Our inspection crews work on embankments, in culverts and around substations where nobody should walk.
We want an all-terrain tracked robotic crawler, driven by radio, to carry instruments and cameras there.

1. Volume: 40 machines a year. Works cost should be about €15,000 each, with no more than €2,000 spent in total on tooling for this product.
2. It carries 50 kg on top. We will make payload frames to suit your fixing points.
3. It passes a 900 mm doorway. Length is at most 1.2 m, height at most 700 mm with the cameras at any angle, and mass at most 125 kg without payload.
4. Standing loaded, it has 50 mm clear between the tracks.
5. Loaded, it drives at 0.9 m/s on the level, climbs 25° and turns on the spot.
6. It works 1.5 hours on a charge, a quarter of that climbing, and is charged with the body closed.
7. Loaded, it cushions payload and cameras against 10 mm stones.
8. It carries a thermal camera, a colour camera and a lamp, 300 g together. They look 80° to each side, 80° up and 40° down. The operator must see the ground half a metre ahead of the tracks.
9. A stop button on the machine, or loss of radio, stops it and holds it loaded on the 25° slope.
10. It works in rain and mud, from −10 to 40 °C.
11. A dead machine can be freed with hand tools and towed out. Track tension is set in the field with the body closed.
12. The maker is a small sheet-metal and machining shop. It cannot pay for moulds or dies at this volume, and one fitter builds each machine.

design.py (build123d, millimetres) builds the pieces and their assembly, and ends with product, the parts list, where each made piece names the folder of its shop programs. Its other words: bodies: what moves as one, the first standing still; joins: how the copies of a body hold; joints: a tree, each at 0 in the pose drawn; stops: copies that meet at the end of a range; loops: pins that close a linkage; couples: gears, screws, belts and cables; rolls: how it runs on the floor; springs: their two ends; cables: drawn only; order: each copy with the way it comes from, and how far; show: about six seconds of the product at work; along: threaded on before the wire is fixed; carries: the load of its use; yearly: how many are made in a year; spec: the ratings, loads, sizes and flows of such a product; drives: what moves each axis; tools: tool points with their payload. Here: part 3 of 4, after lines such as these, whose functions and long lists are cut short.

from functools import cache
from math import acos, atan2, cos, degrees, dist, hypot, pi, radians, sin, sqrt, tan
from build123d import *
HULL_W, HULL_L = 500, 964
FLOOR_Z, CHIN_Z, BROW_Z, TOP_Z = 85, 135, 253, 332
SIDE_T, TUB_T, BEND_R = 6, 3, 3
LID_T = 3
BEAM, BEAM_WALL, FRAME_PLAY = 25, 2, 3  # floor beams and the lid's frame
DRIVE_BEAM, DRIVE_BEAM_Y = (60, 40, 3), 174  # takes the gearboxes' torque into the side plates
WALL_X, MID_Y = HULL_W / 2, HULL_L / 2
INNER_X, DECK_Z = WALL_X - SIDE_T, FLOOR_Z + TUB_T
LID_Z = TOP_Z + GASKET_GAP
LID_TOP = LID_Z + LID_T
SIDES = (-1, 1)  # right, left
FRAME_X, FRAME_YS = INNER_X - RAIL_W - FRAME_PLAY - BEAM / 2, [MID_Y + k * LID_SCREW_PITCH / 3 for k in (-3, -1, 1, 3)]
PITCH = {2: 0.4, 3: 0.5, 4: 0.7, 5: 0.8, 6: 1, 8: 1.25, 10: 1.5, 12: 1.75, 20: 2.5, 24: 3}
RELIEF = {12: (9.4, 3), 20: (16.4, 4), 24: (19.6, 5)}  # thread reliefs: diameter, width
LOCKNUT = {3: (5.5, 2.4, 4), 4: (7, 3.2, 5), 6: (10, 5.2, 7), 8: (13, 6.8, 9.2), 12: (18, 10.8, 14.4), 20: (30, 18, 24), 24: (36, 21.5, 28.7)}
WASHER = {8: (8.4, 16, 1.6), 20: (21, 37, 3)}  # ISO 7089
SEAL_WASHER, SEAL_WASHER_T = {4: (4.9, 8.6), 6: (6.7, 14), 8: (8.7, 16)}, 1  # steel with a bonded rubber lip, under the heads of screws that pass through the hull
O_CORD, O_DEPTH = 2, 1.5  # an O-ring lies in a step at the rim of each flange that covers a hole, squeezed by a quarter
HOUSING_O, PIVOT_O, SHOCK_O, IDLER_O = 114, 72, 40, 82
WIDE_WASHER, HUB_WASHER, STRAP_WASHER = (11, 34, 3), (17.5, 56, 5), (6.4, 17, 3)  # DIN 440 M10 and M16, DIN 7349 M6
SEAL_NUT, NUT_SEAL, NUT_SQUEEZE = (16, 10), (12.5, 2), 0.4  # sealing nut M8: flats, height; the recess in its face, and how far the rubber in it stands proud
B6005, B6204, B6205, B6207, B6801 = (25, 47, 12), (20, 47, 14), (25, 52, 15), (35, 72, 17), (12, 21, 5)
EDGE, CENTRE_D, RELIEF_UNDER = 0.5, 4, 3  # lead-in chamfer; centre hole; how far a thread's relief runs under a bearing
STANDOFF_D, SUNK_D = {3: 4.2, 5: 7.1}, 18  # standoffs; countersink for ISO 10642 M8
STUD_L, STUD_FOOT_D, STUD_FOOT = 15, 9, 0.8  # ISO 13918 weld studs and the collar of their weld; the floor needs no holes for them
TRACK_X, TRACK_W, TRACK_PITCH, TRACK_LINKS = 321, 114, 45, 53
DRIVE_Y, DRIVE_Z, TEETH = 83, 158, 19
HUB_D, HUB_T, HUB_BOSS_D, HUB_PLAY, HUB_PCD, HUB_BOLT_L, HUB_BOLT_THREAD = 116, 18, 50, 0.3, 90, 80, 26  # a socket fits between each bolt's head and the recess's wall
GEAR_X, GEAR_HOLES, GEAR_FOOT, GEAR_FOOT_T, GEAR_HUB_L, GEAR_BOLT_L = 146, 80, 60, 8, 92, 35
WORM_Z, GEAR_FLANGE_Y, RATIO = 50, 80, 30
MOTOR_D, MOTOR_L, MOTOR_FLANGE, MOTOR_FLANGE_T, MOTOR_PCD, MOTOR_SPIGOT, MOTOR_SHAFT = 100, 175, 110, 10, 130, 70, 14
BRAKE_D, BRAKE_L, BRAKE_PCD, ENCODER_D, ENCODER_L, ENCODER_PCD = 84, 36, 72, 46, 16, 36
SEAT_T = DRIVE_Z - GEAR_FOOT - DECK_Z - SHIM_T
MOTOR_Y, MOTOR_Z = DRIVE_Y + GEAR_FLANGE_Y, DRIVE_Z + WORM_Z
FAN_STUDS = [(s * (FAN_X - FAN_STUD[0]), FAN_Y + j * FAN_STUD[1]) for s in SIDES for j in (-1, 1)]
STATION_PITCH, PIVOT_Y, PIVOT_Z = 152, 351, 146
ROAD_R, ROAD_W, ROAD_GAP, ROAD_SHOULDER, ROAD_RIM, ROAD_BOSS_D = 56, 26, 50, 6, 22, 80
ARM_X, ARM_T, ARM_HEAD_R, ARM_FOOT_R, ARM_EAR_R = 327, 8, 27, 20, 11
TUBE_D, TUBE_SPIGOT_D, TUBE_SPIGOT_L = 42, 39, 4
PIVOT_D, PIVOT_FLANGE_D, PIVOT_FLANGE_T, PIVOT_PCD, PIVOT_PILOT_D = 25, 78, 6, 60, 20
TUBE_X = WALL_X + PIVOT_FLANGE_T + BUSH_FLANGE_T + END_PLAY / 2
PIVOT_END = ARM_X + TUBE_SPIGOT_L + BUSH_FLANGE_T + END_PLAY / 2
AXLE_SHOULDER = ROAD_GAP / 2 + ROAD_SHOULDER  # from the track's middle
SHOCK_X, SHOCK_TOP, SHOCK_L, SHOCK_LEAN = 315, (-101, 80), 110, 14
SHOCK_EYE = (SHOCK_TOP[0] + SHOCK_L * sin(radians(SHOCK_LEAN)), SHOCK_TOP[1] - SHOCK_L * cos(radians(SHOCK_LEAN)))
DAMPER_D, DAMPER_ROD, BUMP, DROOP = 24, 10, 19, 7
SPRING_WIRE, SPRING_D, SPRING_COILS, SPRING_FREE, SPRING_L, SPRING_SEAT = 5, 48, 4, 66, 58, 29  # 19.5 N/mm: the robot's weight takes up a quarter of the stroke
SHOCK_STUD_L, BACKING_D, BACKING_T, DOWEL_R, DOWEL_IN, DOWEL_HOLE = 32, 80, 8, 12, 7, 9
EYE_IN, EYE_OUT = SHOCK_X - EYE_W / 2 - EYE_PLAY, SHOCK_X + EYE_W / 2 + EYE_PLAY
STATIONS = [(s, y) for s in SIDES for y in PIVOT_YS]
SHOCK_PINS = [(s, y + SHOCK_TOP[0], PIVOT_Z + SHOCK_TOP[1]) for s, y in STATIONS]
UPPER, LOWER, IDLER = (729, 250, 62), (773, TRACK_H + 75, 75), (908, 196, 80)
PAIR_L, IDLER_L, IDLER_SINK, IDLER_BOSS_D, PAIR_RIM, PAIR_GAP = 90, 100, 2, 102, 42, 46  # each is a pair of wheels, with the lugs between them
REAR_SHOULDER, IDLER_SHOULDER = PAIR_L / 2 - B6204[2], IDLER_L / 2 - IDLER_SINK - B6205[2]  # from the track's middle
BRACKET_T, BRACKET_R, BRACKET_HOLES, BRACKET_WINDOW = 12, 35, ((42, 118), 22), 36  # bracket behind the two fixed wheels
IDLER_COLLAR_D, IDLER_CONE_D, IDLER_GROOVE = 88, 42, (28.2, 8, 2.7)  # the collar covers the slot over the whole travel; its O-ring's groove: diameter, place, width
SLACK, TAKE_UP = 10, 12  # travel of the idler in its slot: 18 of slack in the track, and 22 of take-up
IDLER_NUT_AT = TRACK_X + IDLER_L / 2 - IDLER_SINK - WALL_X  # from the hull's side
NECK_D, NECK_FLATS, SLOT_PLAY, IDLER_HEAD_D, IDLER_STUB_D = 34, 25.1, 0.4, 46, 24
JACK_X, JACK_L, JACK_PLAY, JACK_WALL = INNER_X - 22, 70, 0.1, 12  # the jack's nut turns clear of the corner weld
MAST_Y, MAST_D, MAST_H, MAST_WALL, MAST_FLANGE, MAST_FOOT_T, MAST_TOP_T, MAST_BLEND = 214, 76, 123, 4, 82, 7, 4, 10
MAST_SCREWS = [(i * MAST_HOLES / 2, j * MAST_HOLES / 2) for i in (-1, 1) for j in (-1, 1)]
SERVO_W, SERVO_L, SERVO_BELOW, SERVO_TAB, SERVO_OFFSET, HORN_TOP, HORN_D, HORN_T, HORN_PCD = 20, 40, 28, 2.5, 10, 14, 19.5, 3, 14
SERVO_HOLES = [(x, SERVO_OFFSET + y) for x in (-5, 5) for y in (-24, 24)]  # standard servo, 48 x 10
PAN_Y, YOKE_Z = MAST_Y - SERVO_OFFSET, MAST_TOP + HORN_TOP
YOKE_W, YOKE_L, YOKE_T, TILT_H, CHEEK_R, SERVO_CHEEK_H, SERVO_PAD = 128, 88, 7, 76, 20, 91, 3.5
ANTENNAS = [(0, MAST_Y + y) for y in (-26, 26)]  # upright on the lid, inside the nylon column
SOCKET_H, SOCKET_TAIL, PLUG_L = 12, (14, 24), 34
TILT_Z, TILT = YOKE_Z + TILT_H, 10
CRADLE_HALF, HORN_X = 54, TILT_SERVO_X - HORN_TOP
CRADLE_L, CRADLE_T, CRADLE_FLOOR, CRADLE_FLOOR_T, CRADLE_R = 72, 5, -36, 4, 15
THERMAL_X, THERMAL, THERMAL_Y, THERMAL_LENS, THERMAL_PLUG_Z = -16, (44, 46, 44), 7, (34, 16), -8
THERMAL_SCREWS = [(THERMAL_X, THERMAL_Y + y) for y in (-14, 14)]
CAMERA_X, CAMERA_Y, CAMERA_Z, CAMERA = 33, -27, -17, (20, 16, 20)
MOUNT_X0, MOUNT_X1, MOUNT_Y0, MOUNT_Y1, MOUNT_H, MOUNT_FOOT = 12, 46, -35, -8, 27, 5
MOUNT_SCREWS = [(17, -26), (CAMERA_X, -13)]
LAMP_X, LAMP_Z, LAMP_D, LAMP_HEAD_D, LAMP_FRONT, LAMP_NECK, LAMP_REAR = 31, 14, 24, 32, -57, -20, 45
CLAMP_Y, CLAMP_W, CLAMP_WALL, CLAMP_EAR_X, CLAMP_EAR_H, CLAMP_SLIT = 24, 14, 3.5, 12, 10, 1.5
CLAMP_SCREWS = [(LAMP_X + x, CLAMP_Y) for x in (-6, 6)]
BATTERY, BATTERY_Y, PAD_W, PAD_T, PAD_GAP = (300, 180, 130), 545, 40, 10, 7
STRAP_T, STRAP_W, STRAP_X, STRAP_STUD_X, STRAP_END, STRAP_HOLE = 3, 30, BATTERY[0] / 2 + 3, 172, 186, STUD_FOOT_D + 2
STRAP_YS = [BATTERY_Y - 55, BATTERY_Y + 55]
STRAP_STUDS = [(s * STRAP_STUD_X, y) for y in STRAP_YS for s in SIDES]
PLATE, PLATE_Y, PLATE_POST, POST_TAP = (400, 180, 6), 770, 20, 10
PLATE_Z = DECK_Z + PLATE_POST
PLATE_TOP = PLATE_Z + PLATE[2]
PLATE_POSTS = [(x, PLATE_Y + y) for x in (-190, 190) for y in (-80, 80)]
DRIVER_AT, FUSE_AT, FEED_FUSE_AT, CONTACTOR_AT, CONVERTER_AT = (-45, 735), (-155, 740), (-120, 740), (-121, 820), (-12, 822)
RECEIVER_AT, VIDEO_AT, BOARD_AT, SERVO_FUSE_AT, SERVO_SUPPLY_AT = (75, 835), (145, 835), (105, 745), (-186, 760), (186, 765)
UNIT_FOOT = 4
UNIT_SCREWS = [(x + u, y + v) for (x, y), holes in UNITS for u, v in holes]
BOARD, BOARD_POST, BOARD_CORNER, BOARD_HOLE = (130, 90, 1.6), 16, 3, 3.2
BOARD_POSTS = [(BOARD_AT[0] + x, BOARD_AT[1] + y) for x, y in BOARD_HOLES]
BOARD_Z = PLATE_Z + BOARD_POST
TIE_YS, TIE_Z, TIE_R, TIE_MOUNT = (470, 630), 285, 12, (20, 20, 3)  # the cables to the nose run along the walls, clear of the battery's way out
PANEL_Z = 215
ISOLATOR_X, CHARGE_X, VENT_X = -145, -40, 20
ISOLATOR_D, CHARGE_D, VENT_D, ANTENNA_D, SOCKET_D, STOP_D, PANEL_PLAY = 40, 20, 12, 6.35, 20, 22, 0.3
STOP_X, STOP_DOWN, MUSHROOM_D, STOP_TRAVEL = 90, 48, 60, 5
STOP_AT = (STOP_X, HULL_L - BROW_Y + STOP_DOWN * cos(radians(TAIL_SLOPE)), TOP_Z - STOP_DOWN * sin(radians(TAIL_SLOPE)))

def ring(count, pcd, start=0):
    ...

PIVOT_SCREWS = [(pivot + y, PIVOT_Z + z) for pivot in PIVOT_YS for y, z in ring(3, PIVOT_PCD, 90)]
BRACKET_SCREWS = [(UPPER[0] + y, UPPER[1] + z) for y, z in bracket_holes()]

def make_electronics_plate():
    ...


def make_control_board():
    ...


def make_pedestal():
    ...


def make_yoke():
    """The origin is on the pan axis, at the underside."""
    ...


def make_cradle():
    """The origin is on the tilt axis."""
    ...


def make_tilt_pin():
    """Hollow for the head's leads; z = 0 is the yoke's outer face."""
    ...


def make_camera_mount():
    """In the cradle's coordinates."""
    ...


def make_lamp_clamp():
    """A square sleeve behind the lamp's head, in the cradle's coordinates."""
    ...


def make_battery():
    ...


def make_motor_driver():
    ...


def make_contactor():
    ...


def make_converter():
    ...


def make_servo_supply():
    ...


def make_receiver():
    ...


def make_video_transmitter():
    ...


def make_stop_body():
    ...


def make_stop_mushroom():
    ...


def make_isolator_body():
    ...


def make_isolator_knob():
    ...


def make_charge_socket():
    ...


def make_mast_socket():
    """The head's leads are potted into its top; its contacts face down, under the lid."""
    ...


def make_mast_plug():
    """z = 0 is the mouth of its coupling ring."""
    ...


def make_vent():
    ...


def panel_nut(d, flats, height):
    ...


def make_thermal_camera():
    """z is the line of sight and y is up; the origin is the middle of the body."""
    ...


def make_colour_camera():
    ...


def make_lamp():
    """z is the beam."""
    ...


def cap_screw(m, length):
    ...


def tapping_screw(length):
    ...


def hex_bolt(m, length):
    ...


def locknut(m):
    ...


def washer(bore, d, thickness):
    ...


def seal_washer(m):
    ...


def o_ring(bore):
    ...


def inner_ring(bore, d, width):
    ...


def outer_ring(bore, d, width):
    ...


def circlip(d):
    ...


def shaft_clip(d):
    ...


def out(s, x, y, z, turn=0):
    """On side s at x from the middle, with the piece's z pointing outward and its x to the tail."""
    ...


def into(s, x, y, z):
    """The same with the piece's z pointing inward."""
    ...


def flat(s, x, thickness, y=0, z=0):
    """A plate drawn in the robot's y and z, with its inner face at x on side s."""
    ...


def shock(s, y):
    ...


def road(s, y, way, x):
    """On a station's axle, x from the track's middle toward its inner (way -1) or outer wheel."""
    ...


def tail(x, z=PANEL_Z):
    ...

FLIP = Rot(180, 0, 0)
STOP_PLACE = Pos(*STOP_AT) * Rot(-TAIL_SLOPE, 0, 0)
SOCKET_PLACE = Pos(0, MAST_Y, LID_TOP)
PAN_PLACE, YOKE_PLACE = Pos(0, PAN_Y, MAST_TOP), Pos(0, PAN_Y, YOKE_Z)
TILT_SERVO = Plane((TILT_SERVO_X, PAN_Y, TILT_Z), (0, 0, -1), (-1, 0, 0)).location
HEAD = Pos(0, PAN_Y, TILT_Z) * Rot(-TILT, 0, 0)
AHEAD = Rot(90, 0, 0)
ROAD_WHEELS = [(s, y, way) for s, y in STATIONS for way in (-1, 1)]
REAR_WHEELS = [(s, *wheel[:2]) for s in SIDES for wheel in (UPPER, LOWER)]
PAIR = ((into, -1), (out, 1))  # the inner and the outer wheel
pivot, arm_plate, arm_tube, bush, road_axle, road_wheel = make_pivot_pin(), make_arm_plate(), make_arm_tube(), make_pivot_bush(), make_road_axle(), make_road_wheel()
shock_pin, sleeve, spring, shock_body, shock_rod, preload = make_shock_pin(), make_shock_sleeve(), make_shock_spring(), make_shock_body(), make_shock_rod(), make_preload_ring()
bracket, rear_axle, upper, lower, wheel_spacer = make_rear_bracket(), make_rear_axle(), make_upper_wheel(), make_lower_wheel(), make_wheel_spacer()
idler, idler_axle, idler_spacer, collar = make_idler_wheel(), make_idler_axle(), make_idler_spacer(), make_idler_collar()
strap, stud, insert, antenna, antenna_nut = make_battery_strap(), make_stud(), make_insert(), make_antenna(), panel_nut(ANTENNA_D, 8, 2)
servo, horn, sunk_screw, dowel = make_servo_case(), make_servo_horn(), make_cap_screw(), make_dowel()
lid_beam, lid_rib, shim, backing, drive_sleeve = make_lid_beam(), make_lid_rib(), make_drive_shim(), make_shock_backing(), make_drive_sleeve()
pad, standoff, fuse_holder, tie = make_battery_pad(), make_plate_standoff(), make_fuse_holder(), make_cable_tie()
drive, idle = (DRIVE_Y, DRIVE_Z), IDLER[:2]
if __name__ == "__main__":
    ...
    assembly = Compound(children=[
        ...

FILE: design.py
        *[out(s, WALL_X + PIVOT_FLANGE_T, *p) * seal_washer(8) for s in SIDES for p in PIVOT_SCREWS],  # Flange washer
        *[out(s, WALL_X + PIVOT_FLANGE_T + SEAL_WASHER_T, *p) * cap_screw(8, 25) for s in SIDES for p in PIVOT_SCREWS],  # Pivot screw
        *[into(s, INNER_X, *p) * locknut(8) for s in SIDES for p in PIVOT_SCREWS],  # Flange nut
        *[out(s, PIVOT_END, y, PIVOT_Z) * washer(*WASHER[20]) for s, y in STATIONS],  # Pivot washer
        *[out(s, PIVOT_END + WASHER[20][2], y, PIVOT_Z) * locknut(20) for s, y in STATIONS],  # Pivot nut
        *[flat(s, ARM_X, ARM_T, y, PIVOT_Z) * arm_plate for s, y in STATIONS],  # Arm plate
        *[out(s, TUBE_X, y, PIVOT_Z) * arm_tube for s, y in STATIONS],  # Arm tube
        *[place * bush for s, y in STATIONS for place in (into(s, TUBE_X, y, PIVOT_Z), out(s, ARM_X + TUBE_SPIGOT_L, y, PIVOT_Z))],  # Pivot bush
        *[road(s, y, 1, 0) * road_axle for s, y in STATIONS],  # Road axle
        *[road(*w, ROAD_GAP / 2) * road_wheel for w in ROAD_WHEELS],  # Road wheel
        *[road(*w, AXLE_SHOULDER) * inner_ring(*B6204) for w in ROAD_WHEELS],  # Road bearing inner ring
        *[road(*w, AXLE_SHOULDER) * outer_ring(*B6204) for w in ROAD_WHEELS],  # Road bearing outer ring
        *[road(*w, AXLE_SHOULDER + B6204[2]) * circlip(47) for w in ROAD_WHEELS],  # Road circlip
        *[road(*w, AXLE_SHOULDER + B6204[2]) * washer(*WIDE_WASHER) for w in ROAD_WHEELS],  # Road washer
        *[road(*w, AXLE_SHOULDER + B6204[2] + WIDE_WASHER[2]) * hex_bolt(10, 20) for w in ROAD_WHEELS],  # Road bolt
        *[out(s, WALL_X, y, z) * shock_pin for s, y, z in SHOCK_PINS],  # Shock pin
        *[out(s, WALL_X + O_DEPTH / 2, y, z) * o_ring(SHOCK_O) for s, y, z in SHOCK_PINS],  # Shock pin O-ring
        *[into(s, WALL_X + DOWEL_IN, y + DOWEL_R, z) * dowel for s, y, z in SHOCK_PINS],  # Shock dowel
        *[into(s, INNER_X, y, z) * backing for s, y, z in SHOCK_PINS],  # Shock backing
        *[into(s, INNER_X - BACKING_T, y, z) * locknut(12) for s, y, z in SHOCK_PINS],  # Shock pin nut
        *[out(s, EYE_OUT, y, z) * washer(*WASHER[8]) for s, y, z in SHOCK_PINS],  # Upper eye washer
        *[out(s, EYE_OUT + WASHER[8][2], y, z) * hex_bolt(8, 16) for s, y, z in SHOCK_PINS],  # Upper eye bolt
        *[out(s, EYE_IN, y + SHOCK_EYE[0], PIVOT_Z + SHOCK_EYE[1]) * sleeve for s, y in STATIONS],  # Shock sleeve
        *[into(s, EYE_IN, y + SHOCK_EYE[0], PIVOT_Z + SHOCK_EYE[1]) * washer(*WASHER[8]) for s, y in STATIONS],  # Lower eye washer
        *[into(s, EYE_IN - WASHER[8][2], y + SHOCK_EYE[0], PIVOT_Z + SHOCK_EYE[1]) * hex_bolt(8, 30) for s, y in STATIONS],  # Lower eye bolt
        *[shock(s, y) * shock_body for s, y in STATIONS],  # Shock body
        *[shock(s, y) * shock_rod for s, y in STATIONS],  # Shock rod
        *[shock(s, y) * preload for s, y in STATIONS],  # Preload ring
        *[shock(s, y) * Pos(0, 0, SPRING_SEAT) * spring for s, y in STATIONS],  # Shock spring
        *[flat(s, WALL_X, BRACKET_T, *UPPER[:2]) * bracket for s in SIDES],  # Rear bracket
        *[into(s, INNER_X, *p) * seal_washer(8) for s in SIDES for p in BRACKET_SCREWS],  # Bracket washer
        *[into(s, INNER_X - SEAL_WASHER_T, *p) * cap_screw(8, 16) for s in SIDES for p in BRACKET_SCREWS],  # Bracket screw
        *[out(s, WALL_X + BRACKET_T, y, z) * rear_axle for s, y, z in REAR_WHEELS],  # Rear axle
        *[way(s, TRACK_X, *UPPER[:2]) * upper for s in SIDES for way, _ in PAIR],  # Upper wheel
        *[way(s, TRACK_X, *LOWER[:2]) * lower for s in SIDES for way, _ in PAIR],  # Lower wheel
        *[into(s, TRACK_X - REAR_SHOULDER, y, z) * inner_ring(*B6005) for s, y, z in REAR_WHEELS],  # Root bearing inner ring
        *[into(s, TRACK_X - REAR_SHOULDER, y, z) * outer_ring(*B6005) for s, y, z in REAR_WHEELS],  # Root bearing outer ring
        *[out(s, TRACK_X + REAR_SHOULDER, y, z) * inner_ring(*B6204) for s, y, z in REAR_WHEELS],  # Rear bearing inner ring
        *[out(s, TRACK_X + REAR_SHOULDER, y, z) * outer_ring(*B6204) for s, y, z in REAR_WHEELS],  # Rear bearing outer ring
        *[out(s, TRACK_X - REAR_SHOULDER, y, z) * wheel_spacer for s, y, z in REAR_WHEELS],  # Wheel spacer
        *[out(s, TRACK_X + PAIR_L / 2, y, z) * locknut(20) for s, y, z in REAR_WHEELS],  # Wheel nut
        *[out(s, WALL_X, *idle) * idler_axle for s in SIDES],  # Idler axle
        *[out(s, WALL_X, *idle) * collar for s in SIDES],  # Idler collar
        *[out(s, WALL_X + O_DEPTH / 2, *idle) * o_ring(IDLER_O) for s in SIDES],  # Idler O-ring
        *[out(s, WALL_X + IDLER_GROOVE[1] + IDLER_GROOVE[2] / 2, *idle) * o_ring(B6205[0]) for s in SIDES],  # Axle O-ring
        *[way(s, TRACK_X, *idle) * idler for s in SIDES for way, _ in PAIR],  # Idler wheel
        *[way(s, TRACK_X + k * IDLER_SHOULDER, *idle) * inner_ring(*B6205) for s in SIDES for way, k in PAIR],  # Idler bearing inner ring
        *[way(s, TRACK_X + k * IDLER_SHOULDER, *idle) * outer_ring(*B6205) for s in SIDES for way, k in PAIR],  # Idler bearing outer ring
        *[out(s, TRACK_X - IDLER_SHOULDER, *idle) * idler_spacer for s in SIDES],  # Idler spacer
        *[out(s, WALL_X + IDLER_NUT_AT, *idle) * locknut(24) for s in SIDES],  # Idler nut
        *[tail(s * JACK_X, IDLER[1]) * seal_washer(8) for s in SIDES],  # Jack washer
        *[tail(s * JACK_X, IDLER[1]) * Pos(0, 0, SEAL_WASHER_T) * hex_bolt(8, JACK_L) for s in SIDES],  # Jack screw
        *[tail(s * JACK_X, IDLER[1]) * Pos(0, 0, -TUB_T - JACK_PLAY) * FLIP * locknut(8) for s in SIDES],  # Jack nut
        *[Pos(0, y, DECK_Z) * pad for y in STRAP_YS],  # Battery pad
        Pos(0, BATTERY_Y, DECK_Z + PAD_GAP) * make_battery(),  # Battery-1
        *[Pos(0, y, DECK_Z) * strap for y in STRAP_YS],  # Battery strap
        *[Pos(x, y, DECK_Z) * stud for x, y in STRAP_STUDS + FAN_STUDS],  # Strap stud
        *[Pos(x, y, DECK_Z + STRAP_T) * washer(*STRAP_WASHER) for x, y in STRAP_STUDS + FAN_STUDS],  # Strap washer
        *[Pos(x, y, DECK_Z + STRAP_T + STRAP_WASHER[2]) * locknut(6) for x, y in STRAP_STUDS + FAN_STUDS],  # Strap nut
        *[Pos(x, y, DECK_Z) * standoff for x, y in PLATE_POSTS],  # Plate standoff
        Pos(0, 0, PLATE_Z) * make_electronics_plate(),  # Electronics plate-1
        *[Pos(x, y, PLATE_TOP) * cap_screw(5, 14) for x, y in PLATE_POSTS],  # Plate screw
        Pos(*DRIVER_AT, PLATE_TOP) * make_motor_driver(),  # Motor driver-1
        Pos(*FUSE_AT, PLATE_TOP) * fuse_holder,  # Main fuse-1
        Pos(*FEED_FUSE_AT, PLATE_TOP) * fuse_holder,  # Feed fuse-1
        Pos(*SERVO_FUSE_AT, PLATE_TOP) * fuse_holder,  # Servo fuse-1
        Pos(*SERVO_SUPPLY_AT, PLATE_TOP) * make_servo_supply(),  # Servo supply-1
        Pos(*CONTACTOR_AT, PLATE_TOP) * make_contactor(),  # Contactor-1
        Pos(*CONVERTER_AT, PLATE_TOP) * make_converter(),  # Converter-1
        Pos(*RECEIVER_AT, PLATE_TOP) * make_receiver(),  # Receiver-1
        Pos(*VIDEO_AT, PLATE_TOP) * make_video_transmitter(),  # Video transmitter-1
        *[Pos(x, y, PLATE_TOP + UNIT_FOOT) * cap_screw(4, 10) for x, y in UNIT_SCREWS],  # Unit screw
        *[Pos(x, y, PLATE_Z) * washer(3, STANDOFF_D[3], BOARD_POST) for x, y in BOARD_POSTS],  # Board standoff
        Pos(*BOARD_AT, BOARD_Z) * make_control_board(),  # Control board-1
        *[Pos(x, y, BOARD_Z + BOARD[2]) * cap_screw(3, 6) for x, y in BOARD_POSTS],  # Board screw
        *[into(s, INNER_X, y, TIE_Z) * tie for s in SIDES for y in TIE_YS],  # Cable tie
        STOP_PLACE * make_stop_body(),  # Stop button body-1
        STOP_PLACE * make_stop_mushroom(),  # Stop button mushroom-1
        STOP_PLACE * Pos(0, 0, -TUB_T) * FLIP * panel_nut(STOP_D, 27, 6),  # Stop button nut-1
        tail(ISOLATOR_X) * make_isolator_body(),  # Isolator body-1
        tail(ISOLATOR_X) * make_isolator_knob(),  # Isolator knob-1
        tail(ISOLATOR_X) * Pos(0, 0, -TUB_T) * FLIP * panel_nut(ISOLATOR_D, 46, 6),  # Isolator nut-1
        tail(CHARGE_X) * make_charge_socket(),  # Charge socket-1
        tail(CHARGE_X) * Pos(0, 0, -TUB_T) * FLIP * panel_nut(CHARGE_D, 24, 4),  # Socket nut-1
        tail(VENT_X) * make_vent(),  # Vent-1
        tail(VENT_X) * Pos(0, 0, -TUB_T) * FLIP * panel_nut(VENT_D, 17, 5),  # Vent nut-1

        *[Pos(x, y, LID_TOP) * antenna for x, y in ANTENNAS],  # Antenna
        *[Pos(x, y, LID_Z) * FLIP * antenna_nut for x, y in ANTENNAS],  # Antenna nut
        SOCKET_PLACE * make_mast_socket(),  # Mast socket-1
        SOCKET_PLACE * Pos(0, 0, -LID_T) * FLIP * panel_nut(SOCKET_D, 24, 4),  # Socket nut-2
        SOCKET_PLACE * Pos(0, 0, -SOCKET_TAIL[0]) * FLIP * make_mast_plug(),  # Mast plug-1
        SOCKET_PLACE * make_pedestal(),  # Pedestal-1
        *[Pos(x, MAST_Y + y, LID_TOP) * FLIP * insert for x, y in MAST_SCREWS],  # Mast insert
        *[Pos(x, MAST_Y + y, LID_Z) * FLIP * seal_washer(4) for x, y in MAST_SCREWS],  # Mast washer
        *[Pos(x, MAST_Y + y, LID_Z - SEAL_WASHER_T) * FLIP * cap_screw(4, 10) for x, y in MAST_SCREWS],  # Mast screw
        *[place * servo for place in (PAN_PLACE, TILT_SERVO)],  # Servo case
        *[place * horn for place in (PAN_PLACE, TILT_SERVO * Rot(0, 0, TILT))],  # Servo horn
        *[place * Pos(x, y) * way * tapping_screw(9.5) for place, way in ((PAN_PLACE, Pos(0, 0, SERVO_TAB)), (TILT_SERVO, FLIP)) for x, y in SERVO_HOLES],  # Servo screw
        YOKE_PLACE * make_yoke(),  # Yoke-1
        *[YOKE_PLACE * Pos(x, y, YOKE_T) * cap_screw(3, 10) for x, y in ring(4, HORN_PCD)],  # Yoke screw
        out(-1, YOKE_W / 2, PAN_Y, TILT_Z) * make_tilt_pin(),  # Tilt pin-1
        into(-1, CRADLE_HALF - B6801[2], PAN_Y, TILT_Z) * shaft_clip(B6801[0]),  # Tilt clip-1
        into(-1, CRADLE_HALF, PAN_Y, TILT_Z) * inner_ring(*B6801),  # Tilt bearing inner ring-1
        into(-1, CRADLE_HALF, PAN_Y, TILT_Z) * outer_ring(*B6801),  # Tilt bearing outer ring-1
        HEAD * make_cradle(),  # Cradle-1
        *[HEAD * into(1, CRADLE_HALF - CRADLE_T, y, z) * cap_screw(3, 10) for y, z in ring(4, HORN_PCD)],  # Cradle screw
        HEAD * Pos(THERMAL_X, THERMAL_Y, CRADLE_FLOOR + THERMAL[2] / 2) * AHEAD * make_thermal_camera(),  # Thermal camera-1
        *[HEAD * Pos(x, y, CRADLE_FLOOR - CRADLE_FLOOR_T) * FLIP * cap_screw(3, 10) for x, y in THERMAL_SCREWS],  # Thermal screw
        HEAD * make_camera_mount(),  # Camera mount-1
        *[HEAD * Pos(x, y, CRADLE_FLOOR + MOUNT_FOOT) * cap_screw(3, 16) for x, y in MOUNT_SCREWS],  # Mount screw
        *[HEAD * Pos(x, y, CRADLE_FLOOR - CRADLE_FLOOR_T) * FLIP * locknut(3) for x, y in MOUNT_SCREWS],  # Mount nut
        HEAD * Pos(CAMERA_X, CAMERA_Y, CAMERA_Z) * AHEAD * make_colour_camera(),  # Colour camera-1
        HEAD * into(1, MOUNT_X0, CAMERA_Y - 5, CAMERA_Z) * cap_screw(2, 16),  # Camera screw-1
        HEAD * make_lamp_clamp(),  # Lamp clamp-1
        *[HEAD * Pos(x, y, CRADLE_FLOOR - CRADLE_FLOOR_T) * FLIP * tapping_screw(13) for x, y in CLAMP_SCREWS],  # Post screw
        HEAD * Pos(CLAMP_EAR_X, CLAMP_Y, LAMP_Z + CLAMP_EAR_H / 2) * cap_screw(3, 16),  # Clamp screw-1
        HEAD * Pos(CLAMP_EAR_X, CLAMP_Y, LAMP_Z - CLAMP_EAR_H / 2) * FLIP * locknut(3),  # Lamp nut-1
        HEAD * Pos(LAMP_X, 0, LAMP_Z) * AHEAD * make_lamp(),  # Lamp-1
    ])


# ================================================================ the product
def made(name, material, finish, **facts):
    return {name: {"folder": name.lower().replace(" ", "_"), "material": material, "finish": finish, **facts}}


def bought(what, *names, **facts):
    return {name: {"bought": what, **facts} for name in names}


def locked(size, *names, **facts):
    """Screws that go into tapped holes, where no locknut holds them against the tracks' shaking."""
    return bought(f"{size} with locking patch", *names, **facts)


def thread(d, pitch, start, end, male=False):
    return {"male": male, "d": d, "pitch": pitch, "from": list(start), "to": list(end)}


def panel_thread(d, pitch, length):
    return [thread(d, pitch, (0, 0, 0), (0, 0, -length), True)]


def nut_thread(d, pitch, height):
    return [thread(d, pitch, (0, 0, 0), (0, 0, height))]


def copies(name, k=1, each=1):
    """The copies of a piece at the k-th place, where each place has so many."""
    return [f"{name}-{(k - 1) * each + j + 1}" for j in range(each)]


def named(k, *names):
    return [f"{name}-{k}" for name in names]


STEEL, SHAFT_STEEL, STAINLESS = "mild steel S235", "steel C45", "stainless steel 303"
WELD_STEEL, ALLOY, SHEET_ALLOY, TUBE_ALLOY = "structural steel S355", "aluminium 6061-T6", "aluminium 5052-H32", "aluminium 6063-T6"
BLACK, DARK, PLASTIC, ZINC = "black paint", "#2c2d30 paint", "black plastic", "zinc steel"
GEARBOX = "worm gearbox size 50, 30:1, 25 mm hollow shaft, 85 N m rated, 170 N m peak"
MOTOR = "DC motor 48 V 750 W 2200 rpm 19 A with rear shaft and thermistor"
BRAKE = "spring-applied brake 12 V 10 W 4 N m"
ENCODER = "magnetic encoder kit 5 V 64 pulses"
DAMPER = "coil-over damper 110 mm with preload ring"
SERVO = "waterproof servo 6 V 3.5 N m 270 degrees with 25T disc horn"
STOP = "emergency stop button 22 mm, 60 mm mushroom, NC 10 A, IP65"
SEALING_NUT = "sealing locknut M8 with an NBR ring in its face"
ISOLATOR = "battery isolator switch 60 V 150 A, IP65"

pieces = {
    **made("Hull tub", SHEET_ALLOY, BLACK), **made("Side plate", SHEET_ALLOY, BLACK), **made("Lid rail", SHEET_ALLOY, BLACK), **made("Floor beam", TUBE_ALLOY, BLACK), **made("Drive beam", TUBE_ALLOY, BLACK),
    **made("Lid", SHEET_ALLOY, BLACK), **made("Lid beam", TUBE_ALLOY, BLACK), **made("Lid rib", TUBE_ALLOY, BLACK), **made("Lid gasket", "foam", "black foam"),
    **made("Sprocket", SHEET_ALLOY, DARK), **made("Guide disc", SHEET_ALLOY, DARK), **made("Drive wheel", "acetal (POM)", PLASTIC), **made("Sprocket hub", ALLOY, DARK),
    **made("Drive shaft", SHAFT_STEEL, "nickel"), **made("Shaft cap", STEEL, DARK), **made("Bearing housing", ALLOY, BLACK),
    **made("Drive spacer", SHEET_ALLOY, DARK), **made("Drive seat", SHEET_ALLOY, BLACK), **made("Drive shim", SHEET_ALLOY, "aluminium"), **made("Fan bracket", SHEET_ALLOY, "aluminium"),
    **made("Pivot pin", SHAFT_STEEL, ZINC), **made("Arm plate", WELD_STEEL, BLACK), **made("Arm tube", WELD_STEEL, "#77746f paint"), **made("Road axle", WELD_STEEL, BLACK),
    **made("Pivot bush", "acetal (POM)", PLASTIC), **made("Road wheel", ALLOY, DARK), **made("Shock pin", STAINLESS, "stainless steel"), **made("Shock sleeve", STAINLESS, "stainless steel"),
    **made("Shock backing", SHEET_ALLOY, "aluminium"), **made("Shock spring", "spring steel", BLACK),
    **made("Rear bracket", WELD_STEEL, BLACK), **made("Rear axle", WELD_STEEL, ZINC), **made("Upper wheel", ALLOY, DARK), **made("Lower wheel", ALLOY, DARK), **made("Wheel spacer", STEEL, BLACK),
    **made("Idler axle", SHAFT_STEEL, ZINC, threads=[thread(8, PITCH[8], *[(s * IDLER_STUB_D / 2, 0, JACK_X - WALL_X) for s in SIDES]),
                                                     thread(24, PITCH[24], (0, 0, IDLER_NUT_AT + RELIEF[24][1] - RELIEF_UNDER), (0, 0, IDLER_NUT_AT + LOCKNUT[24][2]), True)]),
    **made("Idler wheel", ALLOY, DARK), **made("Idler spacer", STEEL, BLACK), **made("Idler collar", ALLOY, DARK),
    **made("Battery strap", SHEET_ALLOY, "aluminium"), **made("Battery pad", "foam", "black foam"), **made("Electronics plate", SHEET_ALLOY, "aluminium"), **made("Control board", "FR4", "green"),
    **made("Pedestal", "PA12", PLASTIC), **made("Yoke", "PA12", PLASTIC), **made("Cradle", "PA12", PLASTIC),
    **made("Tilt pin", "acetal (POM)", PLASTIC), **made("Camera mount", "PETG", "#f08418 plastic"), **made("Lamp clamp", "PA12", PLASTIC),
    **made("Drive sleeve", ALLOY, "aluminium"),
    **bought("endless rubber track 114 x 45 x 53 with cords and centre lugs", "Track", material="rubber NR", finish="#2b2b2d rubber", grams=5200),
    **bought(GEARBOX, "Gearbox housing", material="aluminium A380", finish="#3f6fa8 paint", grams=2200, threads=[thread(6, 1, (x, GEAR_FLANGE_Y, WORM_Z + z), (x, GEAR_FLANGE_Y - 12, WORM_Z + z)) for x, z in ring(4, MOTOR_PCD, 45)]),
    **bought(GEARBOX, "Gearbox wheel", material="phosphor bronze", finish="bronze", grams=900),
    **bought(GEARBOX, "Gearbox worm", material="case-hardening steel 16MnCr5", finish="steel", grams=400),
    **bought(MOTOR, "Motor stator", material=STEEL, finish=BLACK, grams=3000, threads=[thread(4, 0.7, (x, y, MOTOR_L), (x, y, MOTOR_L - 12)) for x, y in ring(3, BRAKE_PCD, 90)]),
    **bought(MOTOR, "Motor rotor", material=SHAFT_STEEL, finish="copper", grams=1500),
    **bought(BRAKE, "Brake body", material=STEEL, finish=ZINC, grams=650, threads=[thread(3, 0.5, (x, y, BRAKE_L), (x, y, BRAKE_L - 8)) for x, y in ring(2, ENCODER_PCD)]),
    **bought(BRAKE, "Brake disc", material=STEEL, finish="steel", grams=100),
    **bought(ENCODER, "Encoder body", material="PBT-GF30", finish=PLASTIC, grams=25), **bought(ENCODER, "Encoder wheel", material="PA6", finish="grey plastic", grams=10),
    **bought(DAMPER, "Shock body", material=SHAFT_STEEL, finish="chrome", grams=100, threads=[thread(DAMPER_D, 1, (0, 0, 14), (0, 0, 45), True)]),
    **bought(DAMPER, "Shock rod", material=SHAFT_STEEL, finish="chrome", grams=110),
    **bought("preload ring M24x1 of the damper", "Preload ring", material=ALLOY, finish="chrome", grams=30, threads=[thread(DAMPER_D, 1, (0, 0, SPRING_SEAT - 7), (0, 0, SPRING_SEAT + 3))]),
    **bought("BEARING 6204", "Road bearing inner ring", "Road bearing outer ring", "Rear bearing inner ring", "Rear bearing outer ring"),
    **bought("BEARING 6005", "Root bearing inner ring", "Root bearing outer ring"), **bought("BEARING 6205", "Idler bearing inner ring", "Idler bearing outer ring"),
    **bought("sealed ball bearing 6207-2RS 35x72x17", "Shaft bearing inner ring", material="bearing steel 100Cr6", finish="steel", grams=100),
    **bought("sealed ball bearing 6207-2RS 35x72x17", "Shaft bearing outer ring", material="bearing steel 100Cr6", finish="steel", grams=190),
    **bought("BEARING 6801", "Tilt bearing inner ring", "Tilt bearing outer ring"),
    **bought("circlip DIN 472 47x1.75", "Road circlip", material="stainless spring steel 301", finish="stainless steel", flexible=True),
    **bought("circlip DIN 472 72x2.5", "Housing circlip", material="spring steel", finish="blackened steel", flexible=True),
    **bought("circlip DIN 471 35x1.5", "Shaft circlip", material="spring steel", finish="blackened steel", flexible=True),
    **bought("circlip DIN 471 12x1", "Tilt clip", material="stainless spring steel 301", finish="stainless steel", flexible=True),
    **bought("radial shaft seal 42x55x7 NBR with two lips and a stainless spring", "Shaft seal", material="rubber NBR", finish="black rubber"),
    **bought("parallel key DIN 6885 A 8x7x56", "Key", material=SHAFT_STEEL, finish="steel"),
    **bought("washer DIN 440 M10", "Road washer", material=STEEL, finish=ZINC), **bought("washer DIN 440 M16", "Hub washer", material=STEEL, finish="blackened steel"),
    **bought("spacer 6.6 x 12 x 2", "Lid spacer", material=ALLOY, finish="aluminium"),
    **bought("bonded seal washer M8 NBR", "Housing washer", "Flange washer", "Bracket washer", "Jack washer", material=STAINLESS, finish="stainless steel"),
    **bought("bonded seal washer M6 NBR", "Lid washer", material=STAINLESS, finish="stainless steel"),
    **bought("bonded seal washer M4 NBR", "Mast washer", material=STAINLESS, finish="stainless steel"),
    **{name: {"bought": f"ORING {bore}x{O_CORD}", "material": "rubber NBR"} for name, bore in
       (("Housing O-ring", HOUSING_O), ("Pivot O-ring", PIVOT_O), ("Shock pin O-ring", SHOCK_O), ("Idler O-ring", IDLER_O), ("Axle O-ring", B6205[0]))},
    # The dark screws stand outdoors and are black zinc-nickel plated
    **locked("ISO4762 M6x16", "Lid screw", finish="stainless steel"), **locked("ISO4762 M6x20", "Motor screw"), **locked("ISO4762 M8x16", "Bracket screw"),
    **bought("ISO4762 M8x25", "Pivot screw", "Housing screw", finish="blackened steel"), **locked("ISO10642 M8x25", "Cap screw", finish="blackened steel"), **bought("ISO4762 M4x35", "Fan screw"),
    **bought("hammer-head bolt DIN 261 M8x35 8.8", "Gearbox bolt", material="bolt steel 23MnB4", finish=ZINC, threads=[thread(8, PITCH[8], (0, 0, 22 - GEAR_BOLT_L), (0, 0, -GEAR_BOLT_L), True)]),
    **bought(SEALING_NUT, "Gearbox nut", material=STAINLESS, finish="stainless steel", threads=[thread(8, PITCH[8], (0, 0, NUT_SEAL[1]), (0, 0, SEAL_NUT[1]))]),
    **bought(SEALING_NUT, "Gearbox nut seal", material="rubber NBR", finish="black rubber"),
    **locked("hexagon bolt ISO 4014 M10x80 8.8", "Sprocket bolt", material="bolt steel 23MnB4", finish="blackened steel",
             threads=[thread(10, PITCH[10], (0, 0, HUB_BOLT_THREAD - HUB_BOLT_L), (0, 0, -HUB_BOLT_L), True)]),
    **locked("ISO4762 M5x14", "Plate screw"), **locked("ISO4762 M4x45", "Brake screw"), **locked("ISO4762 M4x10", "Unit screw", "Mast screw"),
    **locked("ISO4762 M3x20", "Encoder screw"), **bought("ISO4762 M3x16", "Mount screw", "Clamp screw"), **locked("ISO4762 M3x10", "Yoke screw", "Cradle screw", "Thermal screw", finish="blackened steel"),
    **locked("ISO4762 M3x6", "Board screw"), **locked("ISO4762 M2x16", "Camera screw"), **bought("TAPPING 2.9x9.5", "Servo screw"), **bought("TAPPING 2.9x13", "Post screw"),
    **locked("ISO4017 M10x20", "Road bolt", finish="blackened steel"), **bought("ISO2338 5x12", "Shock dowel"),
    **locked("ISO4017 M8x16", "Upper eye bolt"), **locked("ISO4017 M8x30", "Lower eye bolt"), **locked("ISO4017 M8x70", "Jack screw"),
    **bought("ISO7040 M24", "Idler nut"), **bought("ISO7040 M20", "Pivot nut", "Wheel nut"), **bought("ISO7040 M12", "Shock pin nut"), **bought("ISO10511 M4", "Fan nut"),
    **bought("ISO7040 M8", "Housing nut", "Flange nut", "Jack nut"), **bought("ISO7040 M6", "Strap nut"), **bought("ISO10511 M3", "Mount nut", "Lamp nut"),
    **bought("ISO7089 M20", "Pivot washer"), **bought("ISO7089 M8", "Upper eye washer", "Lower eye washer"),
    **bought("washer DIN 7349 M6", "Strap washer", material=STEEL, finish=ZINC), **bought("STANDOFF M3x16", "Board standoff"), **bought("INSERT M4x6", "Mast insert"),
    **bought("weld stud ISO 13918 PT M6 x 15, AlMg3", "Strap stud", material=SHEET_ALLOY, finish="aluminium", threads=[thread(6, 1, (0, 0, 2), (0, 0, STUD_L), True)]),
    **bought("tapped weld stud ISO 13918 IT M5 x 20, AlMg3", "Plate standoff", material=SHEET_ALLOY, finish="aluminium", threads=[thread(5, 0.8, (0, 0, PLATE_POST), (0, 0, PLATE_POST - POST_TAP))]),
    **bought("cable tie 4.8 mm on a bonded mount", "Cable tie", material="PA6", finish=PLASTIC), **bought("axial fan 80 x 25, 12 V 2 W", "Fan", material="PBT-GF30", finish=PLASTIC, grams=80),
    **bought("lithium-ion battery pack 48 V 30 Ah with BMS protection, fused charge and sense ports and thermistor", "Battery", material="ABS", finish="#2a56a0 plastic", grams=9000),
    **bought("dual DC motor driver 60 V 2 x 60 A with pulse inputs and current limit", "Motor driver", material=ALLOY, finish="aluminium", grams=300),
    **bought("fuse holder with 80 A 58 V bolt-down fuse", "Main fuse", material="PBT-GF30", finish=PLASTIC, grams=70),
    **bought("fuse holder with 5 A 58 V fuse", "Feed fuse", "Servo fuse", material="PBT-GF30", finish=PLASTIC, grams=60),
    **bought("contactor 72 V 100 A with precharge resistor, coil 12 V 6 W", "Contactor", material="PBT-GF30", finish=PLASTIC, grams=400),
    **bought("DC-DC converter 48 V to 12 V 10 A", "Converter", material=ALLOY, finish="aluminium", grams=280),
    **bought("DC-DC converter 48 V to 6 V 10 A", "Servo supply", material=ALLOY, finish="aluminium", grams=90),
    **bought("radio control receiver 2.4 GHz 5 V with failsafe", "Receiver", material="ABS", finish=PLASTIC, grams=25),
    **bought("video transmitter 5.8 GHz 12 V 5 W", "Video transmitter", material=ALLOY, finish="red anodised aluminium", grams=45),
    **bought(STOP, "Stop button body", material="PA6", finish="#d8261c plastic", grams=40, threads=panel_thread(STOP_D, 1.5, 16)),
    **bought(STOP, "Stop button mushroom", material="PA6", finish="#e02a1c plastic", grams=25),
    **bought("panel nut M22x1.5", "Stop button nut", material="PA6", finish=PLASTIC, threads=nut_thread(STOP_D, 1.5, 6)),
    **bought(ISOLATOR, "Isolator body", material="PA6-GF30", finish=PLASTIC, grams=130, threads=panel_thread(ISOLATOR_D, 1.5, 16)),
    **bought(ISOLATOR, "Isolator knob", material="PA6", finish=PLASTIC, grams=15),
    **bought("panel nut M40x1.5", "Isolator nut", material="PA6", finish=PLASTIC, threads=nut_thread(ISOLATOR_D, 1.5, 6)),
    **bought("charge socket M20, 3-pole 60 V 15 A, IP67, with cap", "Charge socket", material="PA6", finish=PLASTIC, grams=25, threads=panel_thread(CHARGE_D, 1.5, 12)),
    **bought("panel socket M20 with potted leads, keyed, 12-pole 10 A, IP67", "Mast socket", material="PA6", finish=PLASTIC, grams=20,
             threads=[*panel_thread(SOCKET_D, 1.5, SOCKET_TAIL[0]), thread(SOCKET_D - 2, 1, (0, 0, -SOCKET_TAIL[0]), (0, 0, -SOCKET_TAIL[1]), True)]),
    **bought("keyed plug with coupling ring M18x1 and cord grip, 12-pole 10 A", "Mast plug", material="PA6", finish=PLASTIC, grams=20, threads=nut_thread(SOCKET_D - 2, 1, SOCKET_TAIL[1] - SOCKET_TAIL[0])),
    **bought("panel nut M20x1.5", "Socket nut", material="PA6", finish=PLASTIC, threads=nut_thread(SOCKET_D, 1.5, 4)),
    **bought("membrane vent M12x1.5 IP67", "Vent", material="PA6", finish=PLASTIC, threads=panel_thread(VENT_D, 1.5, 10)),
    **bought("panel nut M12x1.5", "Vent nut", material="PA6", finish=PLASTIC, threads=nut_thread(VENT_D, 1.5, 5)),
    **bought("stub antenna with sealed SMA bulkhead socket", "Antenna", material="ABS", finish=PLASTIC, grams=10, threads=panel_thread(ANTENNA_D, 0.706, 10)),
    **bought("SMA nut 1/4-36", "Antenna nut", material="brass C360", finish="brass", threads=nut_thread(ANTENNA_D, 0.706, 2)),
    **bought(SERVO, "Servo case", material=ALLOY, finish="#b81e3c paint", grams=62),
    **bought(SERVO, "Servo horn", material=ALLOY, finish="aluminium", grams=6, threads=[thread(3, 0.5, (x, y, HORN_TOP), (x, y, HORN_TOP - HORN_T)) for x, y in ring(4, HORN_PCD)]),
    **bought("thermal camera 12 V 1.2 W", "Thermal camera", material=ALLOY, finish=BLACK, grams=110,
             threads=[thread(3, 0.5, (0, -THERMAL[2] / 2, THERMAL_Y - y), (0, 7 - THERMAL[2] / 2, THERMAL_Y - y)) for _, y in THERMAL_SCREWS]),
    **bought("colour video camera 12 V 1 W", "Colour camera", material="ABS", finish=PLASTIC, grams=14, threads=[thread(2, 0.4, (-CAMERA[0] / 2, 0, 5), (CAMERA[0] / 2, 0, 5))]),
    **bought("LED torch lamp 12 V 5 W", "Lamp", material=ALLOY, finish=BLACK, grams=90),
}

bodies, joins, joints, stops, loops, couples, springs, drives = {"hull": []}, [], [], [], [], [], [], []


def joint(name, kind, on, members, at, axis, **facts):
    """A joint, and the body of the same name that it moves."""
    bodies[name] = members
    joints.append({"name": name, "type": kind, "on": on, "moves": name, "at": list(at), "axis": list(axis), **facts})


def put(names, way, travel, **facts):
    return {"put": names if isinstance(names, list) else [names], "from": list(way), "travel": travel, **facts}


def lift(names, *moves):
    """Something that is lowered through the hull's opening and then brought to its place; the moves lead back from there."""
    return {"put": names if isinstance(names, list) else [names], "path": [*map(list, moves), [0, 0, TOP_Z - 50]]}


def first(*names):
    return {"put": list(names)}


def group(name, *steps):
    return {"group": name, "steps": list(steps)}


def corner(a, b, opposite):
    """A triangle's angle between its sides a and b."""
    return degrees(acos((a**2 + b**2 - opposite**2) / (2 * a * b)))


def point(place, *p):
    return list((place * Pos(*p)).position)


def heading(place, *p):
    return list((place * Pos(*p)).position - place.position)


X, Y, Z, FORWARD, DOWNWARD = (1, 0, 0), (0, 1, 0), (0, 0, 1), (0, -1, 0), (0, 0, -1)
TO_TOP, TO_EYE, SHOCK_ENDS = hypot(*SHOCK_TOP), hypot(*SHOCK_EYE), (SHOCK_L + DROOP, SHOCK_L - BUMP)  # the shock closes a triangle with the arm's pivot
ARM_RANGE = [round(corner(TO_TOP, TO_EYE, SHOCK_L) - corner(TO_TOP, TO_EYE, length), 2) for length in SHOCK_ENDS]
SHOCK_RANGE = [round(corner(TO_EYE, length, TO_TOP) - corner(TO_EYE, SHOCK_L, TO_TOP), 2) for length in SHOCK_ENDS]
STATION_NAMES = ("front", "middle", "rear")
RPM, MOTOR_NM, GEAR_EFFICIENCY, PEAK_NM = 2200, 3.25, 0.8, 150  # the driver limits the current to the peak torque

# The hull's seams are MIG welded tight from inside, its beams and the lid's frame with stitches; arms and rear brackets are welded in jigs. All are coated afterwards.
beams, lid_beams, lid_ribs = [*copies("Floor beam", each=2), "Drive beam-1"], copies("Lid beam", each=2), copies("Lid rib", each=len(FRAME_YS))
joins += [["Hull tub-1", c, "weld"] for c in copies("Side plate", each=2) + beams]
joins += [[f"Side plate-{k}", c, "weld"] for k in (1, 2) for c in [f"Lid rail-{k}", *beams]]
joins += [["Lid-1", c, "weld"] for c in lid_beams + lid_ribs] + [[a, b, "weld"] for a in lid_beams for b in lid_ribs]
seats = copies("Drive seat", each=2)
joins += [[a, c, "weld"] for a in ("Hull tub-1", "Drive beam-1") for c in seats]  # 3 mm fillets; the seats go in before the side plates, while the torch reaches all round them
studs = copies("Strap stud", each=8) + copies("Plate standoff", each=4)
joins += [["Hull tub-1", c, "weld"] for c in studs]  # with a stud gun
joins += [["Electronics plate-1", c, "press"] for c in copies("Board standoff", each=6)] + [["Pedestal-1", c, "press"] for c in copies("Mast insert", each=4)]
joins += [[c, "Hull tub-1", "glue"] for c in copies("Battery pad", each=2)] + [[c, f"Side plate-{k}", "glue"] for k in (1, 2) for c in copies("Cable tie", k, 2)]
joins += [[c, "Lid-1", "glue"] for c in ["Lid gasket-1", *copies("Lid spacer", each=6)]]
joins += [["Tilt pin-1", "Yoke-1", "press"], ["Tilt bearing outer ring-1", "Cradle-1", "press"], ["Lamp clamp-1", "Lamp-1", "clamp"]]
order = [group("hull", first("Hull tub-1"), put(studs, Z, 260), lift(seats, (0, 0, BEAM), (0, 120, 0)),
               put("Side plate-1", (-1, 0, 0), 20), put("Side plate-2", X, 20), put(beams, Z, 260), put(copies("Lid rail", each=2), Z, 20)),
         first("@hull")]
tracks, fans = [], []

for k, (s, side) in enumerate(zip(SIDES, ("right", "left")), 1):
    outside, inside, track_name = (s, 0, 0), (-s, 0, 0), f"Track-{k}"
    keys, spacers, sleeves = copies("Key", k, 2), copies("Drive spacer", k, 2), copies("Drive sleeve", k, 4)
    joint(f"{side} sprocket", "hinge", "hull", named(k, "Sprocket", "Drive wheel", "Guide disc", "Sprocket hub", "Hub washer", "Shaft cap", "Cap screw", "Drive shaft", "Shaft bearing inner ring", "Shaft circlip", "Gearbox wheel")
          + keys + spacers + sleeves + copies("Sprocket bolt", k, 4), (s * TRACK_X, DRIVE_Y, DRIVE_Z), X)
    joint(f"{side} motor", "hinge", "hull", named(k, "Motor rotor", "Gearbox worm", "Brake disc", "Encoder wheel"), (s * GEAR_X, MOTOR_Y, MOTOR_Z), Y)
    couples.append({"follows": f"{side} motor", "drive": f"{side} sprocket", "ratio": RATIO, "between": named(k, "Gearbox worm", "Gearbox wheel"), "unit": True})
    drives.append({"joint": f"{side} sprocket", "by": named(k, "Motor stator", "Motor rotor"), "rated": round(MOTOR_NM * RATIO * GEAR_EFFICIENCY), "peak": PEAK_NM, "speed": RPM * 6 / RATIO, "brake": True})
    joins.append([*named(k, "Shaft bearing inner ring", "Drive shaft"), "press"])
    joins += [[c, f"Drive wheel-{k}", "press"] for c in sleeves]
    joins.append([*named(k, "Shaft seal", "Bearing housing"), "press"])  # the seal's rubber case is sold 0.3 over size and is drawn as fitted
    joins += [[*named(k, name, "Motor rotor"), "press"] for name in ("Brake disc", "Encoder wheel")]
    across, aft, gear_bolts = lambda far: (-s * far, 0, 0), lambda far: (0, far, 0), copies("Gearbox bolt", k, 4)
    over_beam, outer_wheels = (0, 0, DRIVE_BEAM[1] - SEAT_T + 1), []
    drive_steps = [
        group(f"{side} shaft", first(f"Drive shaft-{k}"), put(named(k, "Shaft bearing inner ring", "Shaft bearing outer ring"), inside, 170), put(f"Shaft circlip-{k}", inside, 10), put(keys, Y, 10)),
        group(f"{side} bearing", first(f"Bearing housing-{k}"), put(f"Shaft seal-{k}", inside, 35), put(f"@{side} shaft", inside, 115), put(f"Housing circlip-{k}", inside, 10), put(f"Housing O-ring-{k}", inside, 15)),
        put(f"@{side} bearing", outside, 160), put(copies("Housing washer", k, 4), outside, 10), put(copies("Housing screw", k, 4), outside, 30), lift(copies("Housing nut", k, 4), across(170), (0, 0, 20), aft(80)),
        group(f"{side} gearbox", first(*named(k, "Gearbox housing", "Gearbox wheel", "Gearbox worm"))), lift(f"@{side} gearbox", across(100), over_beam, aft(120)),
        lift(f"Drive shim-{k}", across(135), over_beam, aft(120)), lift(gear_bolts[::2], (0, 0, 170), aft(80)), lift(gear_bolts[1::2]),
        *[put(named(n, "Gearbox nut", "Gearbox nut seal"), DOWNWARD, 20) for n in range(4 * k - 3, 4 * k + 1)],
        group(f"{side} motor", first(*named(k, "Motor stator", "Motor rotor")), put(named(k, "Brake body", "Brake disc"), Y, 50), put(copies("Brake screw", k, 3), Y, 50),
              put(named(k, "Encoder body", "Encoder wheel"), Y, 20), put(copies("Encoder screw", k, 2), Y, 25)),
        lift(f"@{side} motor", aft(45)), lift(copies("Motor screw", k, 4), aft(260)),
    ]

    for n in range(3 * k - 2, 3 * k + 1):
        y, station = STATIONS[n - 1][1], f"{side} {STATION_NAMES[(n - 1) % 3]}"
        place, bushes = shock(s, y), copies("Pivot bush", n, 2)
        joint(f"{station} arm", "hinge", "hull", named(n, "Arm plate", "Arm tube", "Road axle", "Shock sleeve", "Lower eye washer", "Lower eye bolt") + bushes
              + [c for name in ("Road bearing inner ring", "Road washer", "Road bolt") for c in copies(name, n, 2)], (s * TRACK_X, y, PIVOT_Z), (-1, 0, 0), range=ARM_RANGE, holds_by="load")
        joint(f"{station} shock", "hinge", f"{station} arm", named(n, "Shock body", "Preload ring"), point(place, 0, 0, 0), X, range=SHOCK_RANGE)
        joint(f"{station} rod", "slide", f"{station} shock", named(n, "Shock rod", "Shock spring"), point(place, 0, 0, SHOCK_L), heading(place, 0, 0, 1), range=[-BUMP, DROOP])
        loops.append({"between": [f"{station} rod", "hull"], "at": point(place, 0, 0, SHOCK_L), "axis": X})
        springs.append({"copy": f"Shock spring-{n}", "from": [f"{station} shock", point(place, 0, 0, SPRING_SEAT)], "to": [f"{station} rod", point(place, 0, 0, SPRING_SEAT + SPRING_L)]})
        stops += [{"joint": f"{station} arm", "at": end, "between": named(n, "Shock body", "Shock rod")} for end in ARM_RANGE]
        joins += [[*named(n, "Arm plate", name), "weld"] for name in ("Arm tube", "Road axle")] + [[f"Arm tube-{n}", c, "press"] for c in bushes]
        joins.append([*named(n, "Shock dowel", "Shock pin"), "press"])
        inner_wheel = []
        for w, which, way, wheel_steps in ((2 * n - 1, "inner", inside, inner_wheel), (2 * n, "outer", outside, outer_wheels)):
            joint(f"{station} {which} wheel", "hinge", f"{station} arm", named(w, "Road wheel", "Road bearing outer ring", "Road circlip"), point(road(s, y, way[0] * s, ROAD_GAP / 2), 0, 0, 0), X)
            joins.append([*named(w, "Road wheel", "Road bearing outer ring"), "press"])
            couples.append({"follows": f"{station} {which} wheel", "drive": f"{side} sprocket", "between": [f"Road wheel-{w}", f"Guide disc-{k}"], "belt": track_name})
            order.append(group(f"road wheel {w}", first(f"Road wheel-{w}"), put(named(w, "Road bearing inner ring", "Road bearing outer ring"), way, 25), put(f"Road circlip-{w}", way, 10)))
            wheel_steps += [put(f"@road wheel {w}", way, 35), put(f"Road washer-{w}", way, 10), put(f"Road bolt-{w}", way, 25)]
        order += [
            group(f"{station} weldment", first(f"Arm plate-{n}"), put(f"Arm tube-{n}", inside, 10), put(f"Road axle-{n}", inside, 45)),
            group(f"{station} shock", first(*named(n, "Shock body", "Shock rod")), put(f"Shock spring-{n}", heading(place, 0, 0, -1), 100), put(f"Preload ring-{n}", heading(place, 0, 0, -1), 45),
                  put(f"Shock sleeve-{n}", outside, 15)),
            group(f"{station} arm", first(f"@{station} weldment"), put(bushes[0], inside, 25), put(bushes[1], outside, 30), put(f"@{station} shock", inside, 70),
                  put(f"Lower eye washer-{n}", inside, 10), put(f"Lower eye bolt-{n}", inside, 35), *inner_wheel),
            group(f"{station} pivot", first(f"Pivot pin-{n}"), put(f"Pivot O-ring-{n}", inside, 10)), group(f"{station} pin", first(f"Shock pin-{n}"), put(named(n, "Shock dowel", "Shock pin O-ring"), inside, 35)),
            put(f"@{station} pivot", outside, 10), put(copies("Flange washer", n, 3), outside, 10), put(copies("Pivot screw", n, 3), outside, 30), put(f"@{station} pin", outside, 35),
            lift(f"Shock backing-{n}", across(45)), lift([*copies("Flange nut", n, 3), f"Shock pin nut-{n}"], across(45)),
            put(f"@{station} arm", outside, 115), put(f"Pivot washer-{n}", outside, 30), put(f"Pivot nut-{n}", outside, 30), put(f"Upper eye washer-{n}", outside, 10), put(f"Upper eye bolt-{n}", outside, 20),
        ]

    axles = copies("Rear axle", k, 2)
    joins += [[f"Rear bracket-{k}", c, "weld"] for c in axles]
    order += [group(f"{side} bracket", first(f"Rear bracket-{k}"), put(axles, outside, 15)), put(f"@{side} bracket", outside, 10),
              lift(copies("Bracket washer", k, 4), across(45)), lift(copies("Bracket screw", k, 4), across(45))]
    joint(f"{side} jack screw", "hinge", "hull", named(k, "Jack screw", "Jack nut"), (s * JACK_X, HULL_L, IDLER[1]), FORWARD, range=[-SLACK * 360 / PITCH[8], TAKE_UP * 360 / PITCH[8]])
    joint(f"{side} tensioner", "slide", "hull", named(k, "Idler axle", "Idler collar", "Idler O-ring", "Axle O-ring", "Idler spacer", "Idler nut") + copies("Idler bearing inner ring", k, 2),
          (s * WALL_X, *IDLER[:2]), Y, range=[-SLACK, TAKE_UP], holds_by=named(k, "Idler axle", "Side plate"))
    couples.append({"follows": f"{side} tensioner", "drive": f"{side} jack screw", "ratio": PITCH[8] / 360, "between": named(k, "Idler axle", "Jack screw")})
    order += [lift(f"Idler axle-{k}", across(185), aft(-100)), lift(f"Jack nut-{k}", across(70), aft(-120)), put(f"Jack washer-{k}", Y, 10), put(f"Jack screw-{k}", Y, 75),
              group(f"{side} collar", first(f"Idler collar-{k}"), put(named(k, "Idler O-ring", "Axle O-ring"), inside, 15)), put(f"@{side} collar", outside, 155)]

    for name, (y, z, _), on, bearings, sleeve_name, nut in (
            ("Upper wheel", UPPER, "hull", (("Root bearing", 2 * k - 1), ("Rear bearing", 2 * k - 1)), *named(2 * k - 1, "Wheel spacer", "Wheel nut")),
            ("Lower wheel", LOWER, "hull", (("Root bearing", 2 * k), ("Rear bearing", 2 * k)), *named(2 * k, "Wheel spacer", "Wheel nut")),
            ("Idler wheel", IDLER, f"{side} tensioner", (("Idler bearing", 2 * k - 1), ("Idler bearing", 2 * k)), *named(k, "Idler spacer", "Idler nut"))):
        for wheel, (bearing, n), which, way in zip(copies(name, k, 2), bearings, ("inner", "outer"), (inside, outside)):
            body, rings = f"{side} {which} {name.lower()}", named(n, f"{bearing} inner ring", f"{bearing} outer ring")
            joint(body, "hinge", on, [wheel, rings[1]], (s * TRACK_X + way[0] * PAIR_RIM, y, z), X)
            couples.append({"follows": body, "drive": f"{side} sprocket", "between": [wheel, f"Guide disc-{k}"], "belt": track_name})
            joins.append([wheel, rings[1], "press"])
            order.append(group(body, first(wheel), put(rings, way, 20)))
        order += [put(f"@{side} inner {name.lower()}", outside, 135), put(sleeve_name, outside, 115)]
        outer_wheels += [put(f"@{side} outer {name.lower()}", outside, 85), put(nut, outside, 35)]

    order += [*drive_steps, group(f"{side} drive wheel", first(f"Drive wheel-{k}"), put(sleeves, outside, 25)),
              put(f"Sprocket hub-{k}", outside, 80), *[put(c, outside, 60) for c in (f"Guide disc-{k}", spacers[0], f"@{side} drive wheel", spacers[1])]]
    # With the idler slack and all outer wheels off, the track is pushed on sideways, its lugs between the drive wheel's teeth
    tracks += [{"put": [track_name], "in_place": "wound"}, *outer_wheels, *[put(c, outside, 40) for c in named(k, "Sprocket", "Hub washer", "Shaft cap", "Cap screw")], put(copies("Sprocket bolt", k, 4), outside, 105)]
    fans += [group(f"{side} fan", first(f"Fan bracket-{k}"), put(f"Fan-{k}", inside, 10), put(copies("Fan screw", k, 4), inside, 40), put(copies("Fan nut", k, 4), outside, 10)), put(f"@{side} fan", Z, 260)]

head_axis, head_up, stop_axis = heading(HEAD, 0, -1, 0), heading(HEAD, 0, 0, 1), heading(STOP_PLACE, 0, 0, 1)
head_down = heading(HEAD, 0, 0, -1)
joint("pan", "hinge", "hull", ["Servo horn-1", "Yoke-1", "Servo case-2", "Tilt pin-1", "Tilt clip-1", "Tilt bearing inner ring-1", *copies("Yoke screw", each=4), *copies("Servo screw", 2, 4)], (0, PAN_Y, YOKE_Z), Z, range=[-90, 90])
joint("tilt", "hinge", "pan", ["Servo horn-2", *named(1, "Cradle", "Tilt bearing outer ring", "Thermal camera", "Camera mount", "Colour camera", "Camera screw", "Lamp clamp", "Clamp screw", "Lamp nut", "Lamp"),
                               *copies("Cradle screw", each=4), *[c for name in ("Thermal screw", "Mount screw", "Mount nut", "Post screw") for c in copies(name, each=2)]],
      (0, PAN_Y, TILT_Z), (-1, 0, 0), range=[-45 - TILT, 90 - TILT])
joint("stop button", "slide", "hull", ["Stop button mushroom-1"], STOP_AT, stop_axis, range=[-STOP_TRAVEL, 0], holds_by=["Stop button mushroom-1", "Stop button body-1"])
joint("isolator", "hinge", "hull", ["Isolator knob-1"], (ISOLATOR_X, HULL_L, PANEL_Z), Y, range=[0, 90], holds_by=["Isolator knob-1", "Isolator body-1"])
drives += [{"joint": name, "by": named(k, "Servo case", "Servo horn"), "rated": 1.2, "peak": 3.5, "speed": 60} for k, name in enumerate(("pan", "tilt"), 1)]  # the speed is the controller's limit
